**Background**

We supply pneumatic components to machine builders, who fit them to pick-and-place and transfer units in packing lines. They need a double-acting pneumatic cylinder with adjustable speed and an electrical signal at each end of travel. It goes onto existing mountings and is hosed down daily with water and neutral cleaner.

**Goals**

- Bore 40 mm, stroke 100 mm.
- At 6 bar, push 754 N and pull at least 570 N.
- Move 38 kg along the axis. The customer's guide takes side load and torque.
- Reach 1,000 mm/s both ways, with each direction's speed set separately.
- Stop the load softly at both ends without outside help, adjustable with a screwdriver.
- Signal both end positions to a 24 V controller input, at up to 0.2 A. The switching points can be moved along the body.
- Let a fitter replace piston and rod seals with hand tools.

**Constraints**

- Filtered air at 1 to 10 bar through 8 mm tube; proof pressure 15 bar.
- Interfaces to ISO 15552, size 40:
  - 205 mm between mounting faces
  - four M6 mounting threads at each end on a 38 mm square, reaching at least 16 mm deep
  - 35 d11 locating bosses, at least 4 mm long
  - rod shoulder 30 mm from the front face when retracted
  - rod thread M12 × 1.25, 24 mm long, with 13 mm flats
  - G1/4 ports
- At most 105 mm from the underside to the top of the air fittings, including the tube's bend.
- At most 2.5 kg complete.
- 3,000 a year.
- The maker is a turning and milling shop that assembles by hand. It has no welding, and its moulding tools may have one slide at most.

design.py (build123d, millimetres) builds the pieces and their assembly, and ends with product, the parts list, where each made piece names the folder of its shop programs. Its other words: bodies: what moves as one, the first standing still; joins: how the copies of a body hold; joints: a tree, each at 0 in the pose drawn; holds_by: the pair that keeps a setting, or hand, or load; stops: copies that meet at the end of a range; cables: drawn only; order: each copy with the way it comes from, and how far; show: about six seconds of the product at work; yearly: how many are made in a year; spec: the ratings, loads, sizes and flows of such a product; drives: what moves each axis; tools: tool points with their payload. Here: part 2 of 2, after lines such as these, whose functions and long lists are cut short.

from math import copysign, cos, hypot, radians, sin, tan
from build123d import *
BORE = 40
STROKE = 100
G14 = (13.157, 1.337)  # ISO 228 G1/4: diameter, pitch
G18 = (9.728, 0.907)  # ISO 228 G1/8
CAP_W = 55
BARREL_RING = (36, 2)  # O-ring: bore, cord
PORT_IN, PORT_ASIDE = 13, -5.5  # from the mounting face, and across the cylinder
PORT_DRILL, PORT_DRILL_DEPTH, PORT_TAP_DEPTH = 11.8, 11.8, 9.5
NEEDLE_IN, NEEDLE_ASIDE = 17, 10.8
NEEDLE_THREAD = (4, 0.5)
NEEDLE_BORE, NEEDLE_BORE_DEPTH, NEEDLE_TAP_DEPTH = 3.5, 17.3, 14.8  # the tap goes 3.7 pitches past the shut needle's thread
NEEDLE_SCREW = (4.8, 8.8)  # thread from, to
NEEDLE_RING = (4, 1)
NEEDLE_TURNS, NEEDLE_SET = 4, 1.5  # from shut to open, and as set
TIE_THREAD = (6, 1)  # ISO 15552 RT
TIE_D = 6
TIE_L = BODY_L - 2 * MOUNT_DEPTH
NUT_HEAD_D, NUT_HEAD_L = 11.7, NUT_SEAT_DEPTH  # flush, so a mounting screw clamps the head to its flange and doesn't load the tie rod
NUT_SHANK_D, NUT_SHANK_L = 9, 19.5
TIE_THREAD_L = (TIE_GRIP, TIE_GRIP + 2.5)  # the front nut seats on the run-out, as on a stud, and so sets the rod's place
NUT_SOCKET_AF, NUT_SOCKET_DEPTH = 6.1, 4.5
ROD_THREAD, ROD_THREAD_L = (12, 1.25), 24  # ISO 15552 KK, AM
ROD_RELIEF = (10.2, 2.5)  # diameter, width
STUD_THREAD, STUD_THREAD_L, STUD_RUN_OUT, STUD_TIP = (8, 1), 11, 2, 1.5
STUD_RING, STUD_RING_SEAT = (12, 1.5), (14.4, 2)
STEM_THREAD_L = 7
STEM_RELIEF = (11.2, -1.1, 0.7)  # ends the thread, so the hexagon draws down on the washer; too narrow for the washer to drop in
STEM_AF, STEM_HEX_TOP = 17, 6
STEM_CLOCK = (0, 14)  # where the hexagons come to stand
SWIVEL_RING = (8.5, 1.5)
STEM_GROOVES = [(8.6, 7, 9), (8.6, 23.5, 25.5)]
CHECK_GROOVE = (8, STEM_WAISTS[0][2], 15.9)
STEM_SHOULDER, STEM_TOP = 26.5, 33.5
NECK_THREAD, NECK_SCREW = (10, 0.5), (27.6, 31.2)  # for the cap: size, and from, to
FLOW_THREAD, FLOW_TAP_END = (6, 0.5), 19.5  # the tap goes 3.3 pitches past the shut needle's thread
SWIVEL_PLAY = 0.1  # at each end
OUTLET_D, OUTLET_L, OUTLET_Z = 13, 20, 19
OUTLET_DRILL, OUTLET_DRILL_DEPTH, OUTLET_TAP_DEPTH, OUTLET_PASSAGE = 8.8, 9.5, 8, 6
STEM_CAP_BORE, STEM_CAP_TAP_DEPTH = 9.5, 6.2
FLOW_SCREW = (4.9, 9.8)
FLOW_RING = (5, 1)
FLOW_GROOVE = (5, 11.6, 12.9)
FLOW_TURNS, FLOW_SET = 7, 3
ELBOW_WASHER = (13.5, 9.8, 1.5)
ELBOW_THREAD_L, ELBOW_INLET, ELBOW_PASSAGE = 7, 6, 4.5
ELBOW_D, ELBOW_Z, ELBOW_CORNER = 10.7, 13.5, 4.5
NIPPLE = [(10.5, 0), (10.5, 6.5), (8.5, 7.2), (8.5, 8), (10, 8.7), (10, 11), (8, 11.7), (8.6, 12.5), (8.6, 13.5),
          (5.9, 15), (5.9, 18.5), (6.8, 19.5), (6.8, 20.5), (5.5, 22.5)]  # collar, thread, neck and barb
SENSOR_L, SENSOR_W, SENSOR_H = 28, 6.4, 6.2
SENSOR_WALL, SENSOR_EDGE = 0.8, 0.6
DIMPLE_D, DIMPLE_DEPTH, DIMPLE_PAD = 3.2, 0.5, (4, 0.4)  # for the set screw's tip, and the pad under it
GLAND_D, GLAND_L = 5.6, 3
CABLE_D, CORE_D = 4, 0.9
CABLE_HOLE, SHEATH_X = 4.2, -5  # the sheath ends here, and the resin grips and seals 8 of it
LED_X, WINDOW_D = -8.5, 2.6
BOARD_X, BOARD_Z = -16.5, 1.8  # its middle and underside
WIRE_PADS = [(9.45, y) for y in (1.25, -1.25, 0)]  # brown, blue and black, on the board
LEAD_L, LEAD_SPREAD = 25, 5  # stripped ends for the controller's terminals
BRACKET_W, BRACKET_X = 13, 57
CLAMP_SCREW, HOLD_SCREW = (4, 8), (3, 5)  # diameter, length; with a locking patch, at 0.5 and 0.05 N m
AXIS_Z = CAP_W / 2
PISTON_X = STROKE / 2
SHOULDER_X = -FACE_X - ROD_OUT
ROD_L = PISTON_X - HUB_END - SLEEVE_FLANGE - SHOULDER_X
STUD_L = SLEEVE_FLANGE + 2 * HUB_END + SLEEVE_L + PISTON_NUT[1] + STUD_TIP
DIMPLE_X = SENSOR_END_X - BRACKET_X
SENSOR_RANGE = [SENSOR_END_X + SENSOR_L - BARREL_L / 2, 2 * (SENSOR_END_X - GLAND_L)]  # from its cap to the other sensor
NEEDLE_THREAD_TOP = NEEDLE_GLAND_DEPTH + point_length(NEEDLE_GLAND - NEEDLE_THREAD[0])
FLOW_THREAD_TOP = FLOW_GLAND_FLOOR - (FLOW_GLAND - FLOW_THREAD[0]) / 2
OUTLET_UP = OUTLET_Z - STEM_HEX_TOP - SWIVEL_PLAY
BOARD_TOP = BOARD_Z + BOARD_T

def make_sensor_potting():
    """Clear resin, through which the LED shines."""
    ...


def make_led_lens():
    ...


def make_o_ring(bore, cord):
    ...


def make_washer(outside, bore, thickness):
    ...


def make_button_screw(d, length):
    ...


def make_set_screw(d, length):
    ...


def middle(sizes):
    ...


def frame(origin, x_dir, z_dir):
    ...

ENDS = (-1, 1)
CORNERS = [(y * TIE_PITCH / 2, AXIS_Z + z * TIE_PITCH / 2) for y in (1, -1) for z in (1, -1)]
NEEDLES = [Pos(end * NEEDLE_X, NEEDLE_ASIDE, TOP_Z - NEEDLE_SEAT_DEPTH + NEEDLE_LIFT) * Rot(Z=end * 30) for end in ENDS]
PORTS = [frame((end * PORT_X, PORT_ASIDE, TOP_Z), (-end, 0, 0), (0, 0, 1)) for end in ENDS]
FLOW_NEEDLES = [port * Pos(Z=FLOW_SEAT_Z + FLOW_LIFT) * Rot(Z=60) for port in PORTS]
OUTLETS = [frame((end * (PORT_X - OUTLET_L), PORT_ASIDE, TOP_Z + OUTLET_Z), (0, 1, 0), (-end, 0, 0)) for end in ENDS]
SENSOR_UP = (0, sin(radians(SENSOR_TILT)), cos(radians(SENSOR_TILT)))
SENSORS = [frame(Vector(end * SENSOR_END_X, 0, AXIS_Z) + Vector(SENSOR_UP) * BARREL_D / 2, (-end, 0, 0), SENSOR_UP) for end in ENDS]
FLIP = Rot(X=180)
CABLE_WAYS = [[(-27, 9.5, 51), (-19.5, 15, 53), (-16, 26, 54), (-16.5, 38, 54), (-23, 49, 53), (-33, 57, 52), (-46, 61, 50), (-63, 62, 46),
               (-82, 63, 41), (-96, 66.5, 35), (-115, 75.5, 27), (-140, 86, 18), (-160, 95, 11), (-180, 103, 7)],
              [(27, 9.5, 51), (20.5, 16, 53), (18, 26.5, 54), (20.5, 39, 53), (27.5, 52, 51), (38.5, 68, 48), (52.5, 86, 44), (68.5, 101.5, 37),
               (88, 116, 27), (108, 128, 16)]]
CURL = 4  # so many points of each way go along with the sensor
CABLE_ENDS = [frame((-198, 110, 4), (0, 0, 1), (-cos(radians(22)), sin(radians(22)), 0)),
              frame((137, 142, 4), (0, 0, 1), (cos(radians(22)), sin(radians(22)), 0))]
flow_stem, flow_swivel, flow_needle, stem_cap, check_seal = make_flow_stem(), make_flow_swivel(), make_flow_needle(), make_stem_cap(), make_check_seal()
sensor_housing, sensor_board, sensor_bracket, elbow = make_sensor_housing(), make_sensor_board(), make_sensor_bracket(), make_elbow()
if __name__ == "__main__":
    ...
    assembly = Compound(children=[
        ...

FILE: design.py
        *[at * Rot(Z=clock) * flow_stem for at, clock in zip(PORTS, STEM_CLOCK)],  # Flow stem
        *[at * Pos(Z=middle(seat)) * make_o_ring(*SWIVEL_RING) for at in PORTS for seat in STEM_GROOVES],  # Swivel O-ring
        *[at * Pos(Z=CHECK_GROOVE[2]) * FLIP * check_seal for at in PORTS],  # Check seal
        *[at * Pos(Z=STEM_HEX_TOP + SWIVEL_PLAY) * flow_swivel for at in PORTS],  # Flow swivel
        *[at * flow_needle for at in FLOW_NEEDLES],  # Flow needle
        *[at * Pos(Z=middle(FLOW_GROOVE)) * make_o_ring(*FLOW_RING) for at in FLOW_NEEDLES],  # Flow needle O-ring
        *[at * Pos(Z=STEM_SHOULDER) * stem_cap for at in PORTS],  # Stem cap
        *[at * make_washer(*ELBOW_WASHER) for at in OUTLETS],  # Elbow washer
        *[at * Pos(Z=ELBOW_WASHER[2]) * elbow for at in OUTLETS],  # Elbow
        *[at * sensor_housing for at in SENSORS],  # Sensor housing
        *[at * Pos(BOARD_X, 0, BOARD_Z) * sensor_board for at in SENSORS],  # Sensor board
        *[at * make_sensor_potting() for at in SENSORS],  # Sensor potting
        *[at * Pos(LED_X, 0, SENSOR_H - SENSOR_WALL) * make_led_lens() for at in SENSORS],  # LED lens
        *[frame((end * BRACKET_X, *CORNERS[0]), (0, 1, 0), (1, 0, 0)) * sensor_bracket for end in ENDS],  # Sensor bracket
        *[Pos(end * BRACKET_X, *CORNERS[0]) * Pos(Z=TIE_D / 2 + CLAMP_SCREW[1]) * make_button_screw(*CLAMP_SCREW) for end in ENDS],  # Clamp screw
        *[at * Pos(DIMPLE_X, 0, SENSOR_H - DIMPLE_DEPTH + HOLD_SCREW[1]) * make_set_screw(*HOLD_SCREW) for at in SENSORS],  # Sensor screw
    ])


def thread(male, size, start, end):
    """A thread (diameter, pitch) between two points, or two heights on the piece's axis."""
    start, end = [p if isinstance(p, tuple) else (0, 0, p) for p in (start, end)]
    return {"male": male, "d": size[0], "pitch": size[1], "from": start, "to": end}


def cap_threads(side):
    port, screw = side * PORT_ASIDE, side * NEEDLE_ASIDE
    return [thread(False, G14, (port, CAP_W / 2, PORT_IN), (port, CAP_W / 2 - PORT_TAP_DEPTH, PORT_IN)),
            thread(False, NEEDLE_THREAD, (screw, CAP_W / 2 - NEEDLE_THREAD_TOP, NEEDLE_IN), (screw, CAP_W / 2 - NEEDLE_TAP_DEPTH, NEEDLE_IN))]


def made(name, material, finish, **more):
    return {name: {"folder": name.lower().replace(" ", "_"), "material": material, "finish": finish, **more}}


def o_ring(size):
    return {"bought": "ORING {}x{}".format(*size), "material": "rubber NBR"}


def copies(name, *numbers):
    return [f"{name}-{n}" for n in numbers]


def put(names, way, travel):
    return {"put": [names] if isinstance(names, str) else names, "from": way, "travel": travel}


def spot(place, x=0, y=0, z=0):
    return tuple((place * Pos(x, y, z)).position)


def heading(place, x=0, y=0, z=0):
    return tuple((place * Pos(x, y, z)).position - place.position)


UP, DOWN, FORWARD, BACK = (0, 0, 1), (0, 0, -1), (-1, 0, 0), (1, 0, 0)
NAMES = ("front", "rear")
TIES = range(1, len(CORNERS) + 1)


def cap_steps(n):
    inward = (BACK, FORWARD)[n - 1]
    guide = [put("Rod bush-1", inward, 45), put("Rod seal-1", FORWARD, 12)] if n == 1 else []
    return {"group": f"{NAMES[n - 1]} end", "steps": [
        {"put": [("Front cap-1", "Rear cap-1")[n - 1]]}, *guide, put(f"Cushion seal-{n}", inward, 10), put(f"Barrel O-ring-{n}", inward, 8),
        put(f"@cushion needle {n}", UP, 25), put(f"Needle retainer-{n}", UP, 6)]}


def needle_steps(kind, n):
    return {"group": f"{kind.lower()} needle {n}", "steps": [{"put": [f"{kind} needle-{n}"]}, put(f"{kind} needle O-ring-{n}", UP, 8)]}


def tie_steps(n):
    """The front nut is run home and locked first; its socket then holds and turns the rod."""
    return {"group": f"tie bolt {n}", "steps": [{"put": [f"Tie rod-{n}"]}, put(f"Sleeve nut-{n}", FORWARD, 12)]}


def half_steps(n):
    outward = (FORWARD, BACK)[n - 1]
    return {"group": f"half {n}", "steps": [{"put": [f"Piston half-{n}"]}, put(f"Piston seal-{n}", outward, 15), put(f"Buffer-{n}", outward, 6), put(f"Piston O-ring-{n}", outward, 4)]}


def flow_steps(n):
    inward = (BACK, FORWARD)[n - 1]
    # The seals go over the stem's neck and lands on a fitting cone; a collet screws the cap down to 1 N m
    return {"group": f"flow control {n}", "steps": [
        {"put": [f"Flow stem-{n}"]}, put(f"Swivel O-ring-{2 * n - 1}", UP, 28), put(f"Check seal-{n}", UP, 22), put(f"Swivel O-ring-{2 * n}", UP, 12),
        put(f"Flow swivel-{n}", UP, 30), put(f"@flow needle {n}", UP, 22), put(f"Stem cap-{n}", UP, 10), put(f"Port washer-{n}", DOWN, 12),
        put(f"Elbow washer-{n}", inward, 4), put(f"Elbow-{n}", inward, 10)]}


def sensor_steps(n):
    return {"group": f"sensor {n}", "steps": [
        {"put": [f"Sensor housing-{n}"]}, put(f"LED lens-{n}", heading(SENSORS[0], z=-1), 8), put(f"Sensor board-{n}", heading(SENSORS[0], z=-1), 5),
        {"put": [f"Sensor potting-{n}"], "in_place": "poured"}]}


def sensor_cables(name, sensor, way, end):
    """The polyurethane-sheathed cable from the resin outward, and its three cores at both ends: on their pads, and free for the controller."""
    body, out, axis = f"{name} sensor", heading(sensor, x=1), SENSOR_H / 2
    sheath = [[body, spot(sensor, SHEATH_X, z=axis), out], [body, spot(sensor, GLAND_L, z=axis), out], *[[body if k < CURL else "frame", p] for k, p in enumerate(way)], ["frame", spot(end), heading(end, z=1)]]
    cores = [{"d": CORE_D, "finish": f"{colour} plastic",
              "through": [[body, spot(sensor, SHEATH_X, y, axis), heading(sensor, x=-1)], [body, spot(sensor, BOARD_X + x, y, BOARD_TOP + CORE_D / 2), heading(sensor, x=-1)]]}
             for (x, y), colour in zip(WIRE_PADS, ("brown", "blue", "black"))]
    leads = [{"d": CORE_D, "finish": core["finish"],
              "through": [["frame", spot(end, 0, y), heading(end, z=1)], ["frame", spot(end, 0, y * LEAD_SPREAD, LEAD_L), heading(end, z=1)]]}
             for (x, y), core in zip(WIRE_PADS, cores)]
    return [{"d": CABLE_D, "finish": "#9aa0a0 plastic", "through": sheath}, *cores, *leads]


STEEL, NICKEL = "stainless steel", "nickel"
product = {
    "name": "Stainless tie-rod pneumatic cylinder 40 x 100 with flow controls and position sensors",
    "yearly": 3000,
    "pieces": {
        **made("Barrel", "stainless steel 304", STEEL),
        **made("Front cap", "stainless steel 316", STEEL, threads=cap_threads(1)),
        **made("Rear cap", "stainless steel 316", STEEL, threads=cap_threads(-1)),
        **made("Tie rod", "stainless steel 304", STEEL, threads=[thread(True, TIE_THREAD, 0, TIE_THREAD_L[0]), thread(True, TIE_THREAD, TIE_L, TIE_L - TIE_THREAD_L[1])]),
        **made("Sleeve nut", "stainless steel 304", STEEL, threads=[thread(False, TIE_THREAD, -NUT_SHANK_L, NUT_HEAD_L - NUT_SOCKET_DEPTH)]),
        **made("Cushion needle", "brass C360", NICKEL, threads=[thread(True, NEEDLE_THREAD, *NEEDLE_SCREW)]),
        **made("Needle retainer", "stainless steel 303", STEEL),
        **made("Piston rod", "stainless steel 316", STEEL, threads=[thread(True, ROD_THREAD, -ROD_THREAD_L, -ROD_RELIEF[1]),
                                                                    thread(True, STUD_THREAD, ROD_L + STUD_L, ROD_L + STUD_L - STUD_THREAD_L)]),
        **made("Piston half", "aluminium 6061-T6", "aluminium"),
        **made("Buffer", "TPU", "#d8c070 plastic"),
        **made("Front sleeve", "aluminium 6061-T6", "aluminium"),
        **made("Rear sleeve", "aluminium 6061-T6", "aluminium"),
        **made("Flow stem", "stainless steel 303", STEEL, threads=[thread(True, G14, -STEM_THREAD_L, STEM_RELIEF[1]), thread(True, NECK_THREAD, *NECK_SCREW),
                                                                   thread(False, FLOW_THREAD, FLOW_THREAD_TOP, FLOW_TAP_END)]),
        **made("Flow swivel", "brass CW617N", NICKEL, threads=[thread(False, G18, (OUTLET_L, 0, OUTLET_UP), (OUTLET_L - OUTLET_TAP_DEPTH, 0, OUTLET_UP))]),
        **made("Flow needle", "brass C360", NICKEL, threads=[thread(True, FLOW_THREAD, *FLOW_SCREW)]),
        **made("Stem cap", "stainless steel 303", STEEL, threads=[thread(False, NECK_THREAD, 0, STEM_CAP_TAP_DEPTH)]),
        **made("Sensor housing", "PA6", "black plastic"),
        **made("Sensor board", "FR4", "green"),
        **made("Sensor bracket", "aluminium 6061-T6", "aluminium"),
        "Piston seal": {"bought": "polyurethane pneumatic piston U-cup 40 x 32 x 5.5, 16 bar", "material": "TPU", "finish": "#2f6db5 plastic", "grams": 2.2},
        "Rod seal": {"bought": "polyurethane snap-in rod seal and wiper 16 x 24 x 8.5, 16 bar", "material": "TPU", "finish": "#303438 plastic", "grams": 2.1},
        "Cushion seal": {"bought": "polyurethane self-centring cushion seal 20 x 28 x 5, 16 bar", "material": "TPU", "finish": "#2f6db5 plastic", "grams": 1.2},
        "Check seal": {"bought": "NBR 70 miniature pneumatic U-cup 8 x 11 x 2.8", "material": "rubber NBR", "finish": "black rubber", "grams": 0.1},
        "Wear ring": {"bought": "split acetal piston guide ring 40 x 36 x 8", "material": "acetal (POM)", "finish": "white plastic", "grams": 2.6},
        "Barrel O-ring": o_ring(BARREL_RING),
        "Cushion needle O-ring": o_ring(NEEDLE_RING),
        "Piston O-ring": o_ring(STUD_RING),
        "Swivel O-ring": o_ring(SWIVEL_RING),
        "Flow needle O-ring": o_ring(FLOW_RING),
        "Rod nut": {"bought": "ISO4035 M12x1.25", "material": "stainless steel 304", "finish": STEEL},
        "Piston nut": {"bought": "ISO4032 M{}x{}".format(*STUD_THREAD)},
        "Clamp screw": {"bought": "ISO7380 M{}x{}".format(*CLAMP_SCREW), "material": "stainless steel 304", "finish": STEEL},
        "Sensor screw": {"bought": "ISO4026 M{}x{}".format(*HOLD_SCREW), "material": "stainless steel 304", "finish": STEEL},
        "Rod bush": {"bought": "oil-filled sintered bronze bush ISO 2795 16 x 20 x 16, E7 / r7", "material": "sintered bronze", "finish": "bronze", "grams": 12},
        "Magnet ring": {"bought": "bonded ferrite ring magnet 32 x 18 x 6, magnetised axially", "material": "ferrite", "finish": "#3a3a3a plastic", "grams": 12},
        "Port washer": {"bought": "polyamide sealing washer G1/4", "material": "PA6", "finish": "white plastic", "grams": 0.2},
        "Elbow washer": {"bought": "polyamide sealing washer G1/8", "material": "PA6", "finish": "white plastic", "grams": 0.1},
        "Elbow": {"bought": "nickel-plated brass push-on swivel elbow G1/8 for 8/6 tube, 4.5 mm bore, 16 bar", "material": "brass CW617N", "finish": "nickel", "grams": 22,
                  "threads": [thread(True, G18, 0, -ELBOW_THREAD_L)]},
        "Sensor potting": {"bought": "clear polyurethane potting resin", "material": "resin", "finish": "clear", "grams": 0.3},
        "LED lens": {"bought": "flanged LED lens 2.6 mm", "material": "PC", "finish": "#b8a890 plastic", "grams": 0.01},
    },
    "bodies": {
        "frame": ["Barrel-1"],
        "piston seals": ["Wear ring-1", *copies("Piston seal", 1, 2)],
        "rod": ["Piston rod-1", "Rod nut-1", "Piston nut-1", "Magnet ring-1", "Front sleeve-1", "Rear sleeve-1",
                *[copy for name in ("Piston half", "Buffer", "Piston O-ring") for copy in copies(name, 1, 2)]],
        **{f"{name} sensor": [f"{piece}-{n}" for piece in ("Sensor bracket", "Sensor housing", "Sensor board", "Sensor potting", "LED lens", "Clamp screw", "Sensor screw")]
           for n, name in enumerate(NAMES, 1)},
        **{f"{name} swivel": [f"Flow swivel-{n}", f"Elbow washer-{n}", f"Elbow-{n}"] for n, name in enumerate(NAMES, 1)},
        **{f"{name} {kind.lower()} needle": [f"{kind} needle-{n}", f"{kind} needle O-ring-{n}"] for kind in ("Flow", "Cushion") for n, name in enumerate(NAMES, 1)},
    },
    "joins": [
        ["Rod bush-1", "Front cap-1", "press"], ["Rod seal-1", "Front cap-1", "snap"],
        # Threadlocker: high-strength in the front sleeve nuts, removable in the rear ones and in the stem caps
        ["Piston nut-1", "Piston rod-1", "glue"], *[[f"Sleeve nut-{n + rear}", f"Tie rod-{n}", "glue"] for n in TIES for rear in (0, len(TIES))],
        *[[f"Stem cap-{n}", f"Flow stem-{n}", "glue"] for n in (1, 2)],
        ["Needle retainer-1", "Front cap-1", "press"], ["Needle retainer-2", "Rear cap-1", "press"],
        *[[f"{a}-{n}", f"{b}-{n}", how] for n in (1, 2) for a, b, how in (
            ("Buffer", "Piston half", "snap"), ("LED lens", "Sensor housing", "glue"),
            ("Sensor potting", "Sensor housing", "glue"), ("Sensor board", "Sensor potting", "glue"))],  # the potting resin is the glue
    ],
    "joints": [
        {"name": "stroke", "type": "slide", "on": "frame", "moves": "piston seals", "at": (PISTON_X, 0, AXIS_Z), "axis": FORWARD, "range": [0, STROKE]},
        {"name": "rod spin", "type": "hinge", "on": "piston seals", "moves": "rod", "at": (PISTON_X, 0, AXIS_Z), "axis": FORWARD, "holds_by": ["Piston seal-1", "Piston half-1"]},
        *[{"name": f"{name} swivel", "type": "hinge", "on": "frame", "moves": f"{name} swivel", "at": spot(PORTS[n - 1], z=OUTLET_Z), "axis": UP,
           "holds_by": [f"Swivel O-ring-{2 * n}", f"Flow swivel-{n}"]} for n, name in enumerate(NAMES, 1)],
        *[{"name": f"{name} flow needle", "type": "screw", "on": "frame", "moves": f"{name} flow needle", "at": spot(FLOW_NEEDLES[n - 1]), "axis": UP, "pitch": FLOW_THREAD[1],
           "range": [-360 * FLOW_SET, 360 * (FLOW_TURNS - FLOW_SET)], "holds_by": [f"Flow needle O-ring-{n}", f"Flow stem-{n}"]} for n, name in enumerate(NAMES, 1)],
        *[{"name": f"{name} cushion needle", "type": "screw", "on": "frame", "moves": f"{name} cushion needle", "at": spot(NEEDLES[n - 1]), "axis": UP, "pitch": NEEDLE_THREAD[1],
           "range": [-360 * NEEDLE_SET, 360 * (NEEDLE_TURNS - NEEDLE_SET)], "holds_by": [f"Cushion needle O-ring-{n}", f"{name.title()} cap-1"]} for n, name in enumerate(NAMES, 1)],
        *[{"name": f"{name} sensor", "type": "slide", "on": "frame", "moves": f"{name} sensor", "at": (ENDS[n - 1] * BRACKET_X, *CORNERS[0]), "axis": (BACK, FORWARD)[n - 1],
           "range": SENSOR_RANGE, "holds_by": [f"Clamp screw-{n}", "Tie rod-1"]} for n, name in enumerate(NAMES, 1)],
    ],
    "stops": [
        {"joint": "stroke", "at": 0, "between": ["Buffer-2", "Rear cap-1"]},
        {"joint": "stroke", "at": STROKE, "between": ["Buffer-1", "Front cap-1"]},
        *[{"joint": f"{name} sensor", "at": at, "between": [f"Sensor housing-{n}", other]} for n, name in enumerate(NAMES, 1)
          for at, other in zip(SENSOR_RANGE, (f"{name.title()} cap-1", f"Sensor housing-{3 - n}"))],
        *[{"joint": f"{name} {kind} needle", "at": 360 * turns, "between": [f"{kind.title()} needle-{n}", other]} for n, name in enumerate(NAMES, 1) for kind, turns, other in (
            ("flow", -FLOW_SET, f"Flow stem-{n}"), ("flow", FLOW_TURNS - FLOW_SET, f"Stem cap-{n}"),
            ("cushion", -NEEDLE_SET, f"{name.title()} cap-1"), ("cushion", NEEDLE_TURNS - NEEDLE_SET, f"Needle retainer-{n}"))],
    ],
    "drives": [{"joint": "stroke", "by": ["Barrel-1", "Piston seal-2"], "rated": 754, "peak": 1257, "speed": 1000, "brake": False}],
    # Half the thrust at 6 bar, on an outer guide. The cushions take about 3.4 J: this load at 0.4 m/s, or 6 kg at full speed
    "tools": [{"on": "Piston rod-1", "at": (SHOULDER_X - ROD_THREAD_L, 0, AXIS_Z), "payload_kg": 38}],
    # Air: 1 to 10 bar from an outer 5/2 valve to both elbows; the stop button drops a dump valve ahead of it.
    # 24 V DC, 0.2 A at most, from the controller's fused sensor outlet through each 3 x 0.14 mm2 cable: brown to the reed, black back to the input,
    # blue 0 V for LED and diode. The cables are 2 m long and end at the controller's terminals; here they are cut short
    "cables": [cable for parts in zip(NAMES, SENSORS, CABLE_WAYS, CABLE_ENDS) for cable in sensor_cables(*parts)],
    "order": [
        *[step for n in (1, 2) for step in (needle_steps("Cushion", n), cap_steps(n), half_steps(n), needle_steps("Flow", n), flow_steps(n), sensor_steps(n))],
        *[tie_steps(n) for n in TIES],
        {"group": "piston", "steps": [
            {"put": ["Piston rod-1"]}, put("Front sleeve-1", BACK, 105), put("@half 1", BACK, 78), put("Magnet ring-1", BACK, 60), put("Wear ring-1", BACK, 60),
            put("@half 2", BACK, 58), put("Rear sleeve-1", BACK, 40), put("Piston nut-1", BACK, 14)]},
        {"put": ["Barrel-1"]},
        put("@piston", FORWARD, 180),  # greased, through a tapered guide
        put("@front end", FORWARD, 95),
        put("@rear end", BACK, 40),
        put(copies("Sensor bracket", 1, 2), (0, 1, 1), 25),  # a jig holds them in line with their tie rod
        *[put(f"@tie bolt {n}", FORWARD, 200) for n in TIES],
        put(copies("Sleeve nut", 5, 6, 7, 8), BACK, 28),  # crosswise to 5 N m, with a key in each front nut
        put("@sensor 1", BACK, 20), put("@sensor 2", FORWARD, 20),
        put(copies("Sensor screw", 1, 2), SENSOR_UP, 8),
        put(copies("Clamp screw", 1, 2), UP, 10),
        put("@flow control 1", UP, 15), put("@flow control 2", UP, 15),
        put("Rod nut-1", FORWARD, 28),  # run up to the shoulder; in use it locks the load on the thread
    ],
    "show": [
        {"move": {"front swivel": -90, "rear swivel": 90, "front flow needle": 720, "rear flow needle": 720}, "seconds": 1},
        {"move": {"stroke": STROKE}, "seconds": 1.4},
        {"move": {"stroke": 0}, "seconds": 1.2},
        {"move": {"stroke": STROKE, "rod spin": 90}, "seconds": 0.8},
        {"move": {"stroke": 0, "rod spin": 0}, "seconds": 0.8},
        {"move": {"front swivel": 0, "rear swivel": 0, "front flow needle": 0, "rear flow needle": 0}, "seconds": 0.8},
    ],
    "spec": {
        "grams": 2040,
        "volts": 24,
        "flows": [{"of": "air", "bar": 10, "in": spot(outlet, NIPPLE[-1][1] - 1, 0, ELBOW_WASHER[2] + ELBOW_Z),
                   "out": (end * (STROKE / 2), 0, AXIS_Z + BORE / 2 - 5), "open": {"stroke": STROKE * (end > 0), f"{name} flow needle": 360 * (FLOW_TURNS - FLOW_SET)},
                   "shut": {"stroke": STROKE * (end > 0), f"{name} flow needle": -360 * FLOW_SET}} for end, name, outlet in zip(ENDS, NAMES, OUTLETS)],
        "mates": [["Piston rod-1", "M12x1.25"], ["Front cap-1", "G1/4"], ["Rear cap-1", "G1/4"], ["Sleeve nut-1", "M6"], ["Sleeve nut-5", "M6"]],
        "loads": [{"in": "Barrel-1", "bar": 10}, {"on": "Piston rod-1", "newtons": 1257, "way": BACK, "at": (SHOULDER_X - ROD_THREAD_L, 0, AXIS_Z)}],
    },
}
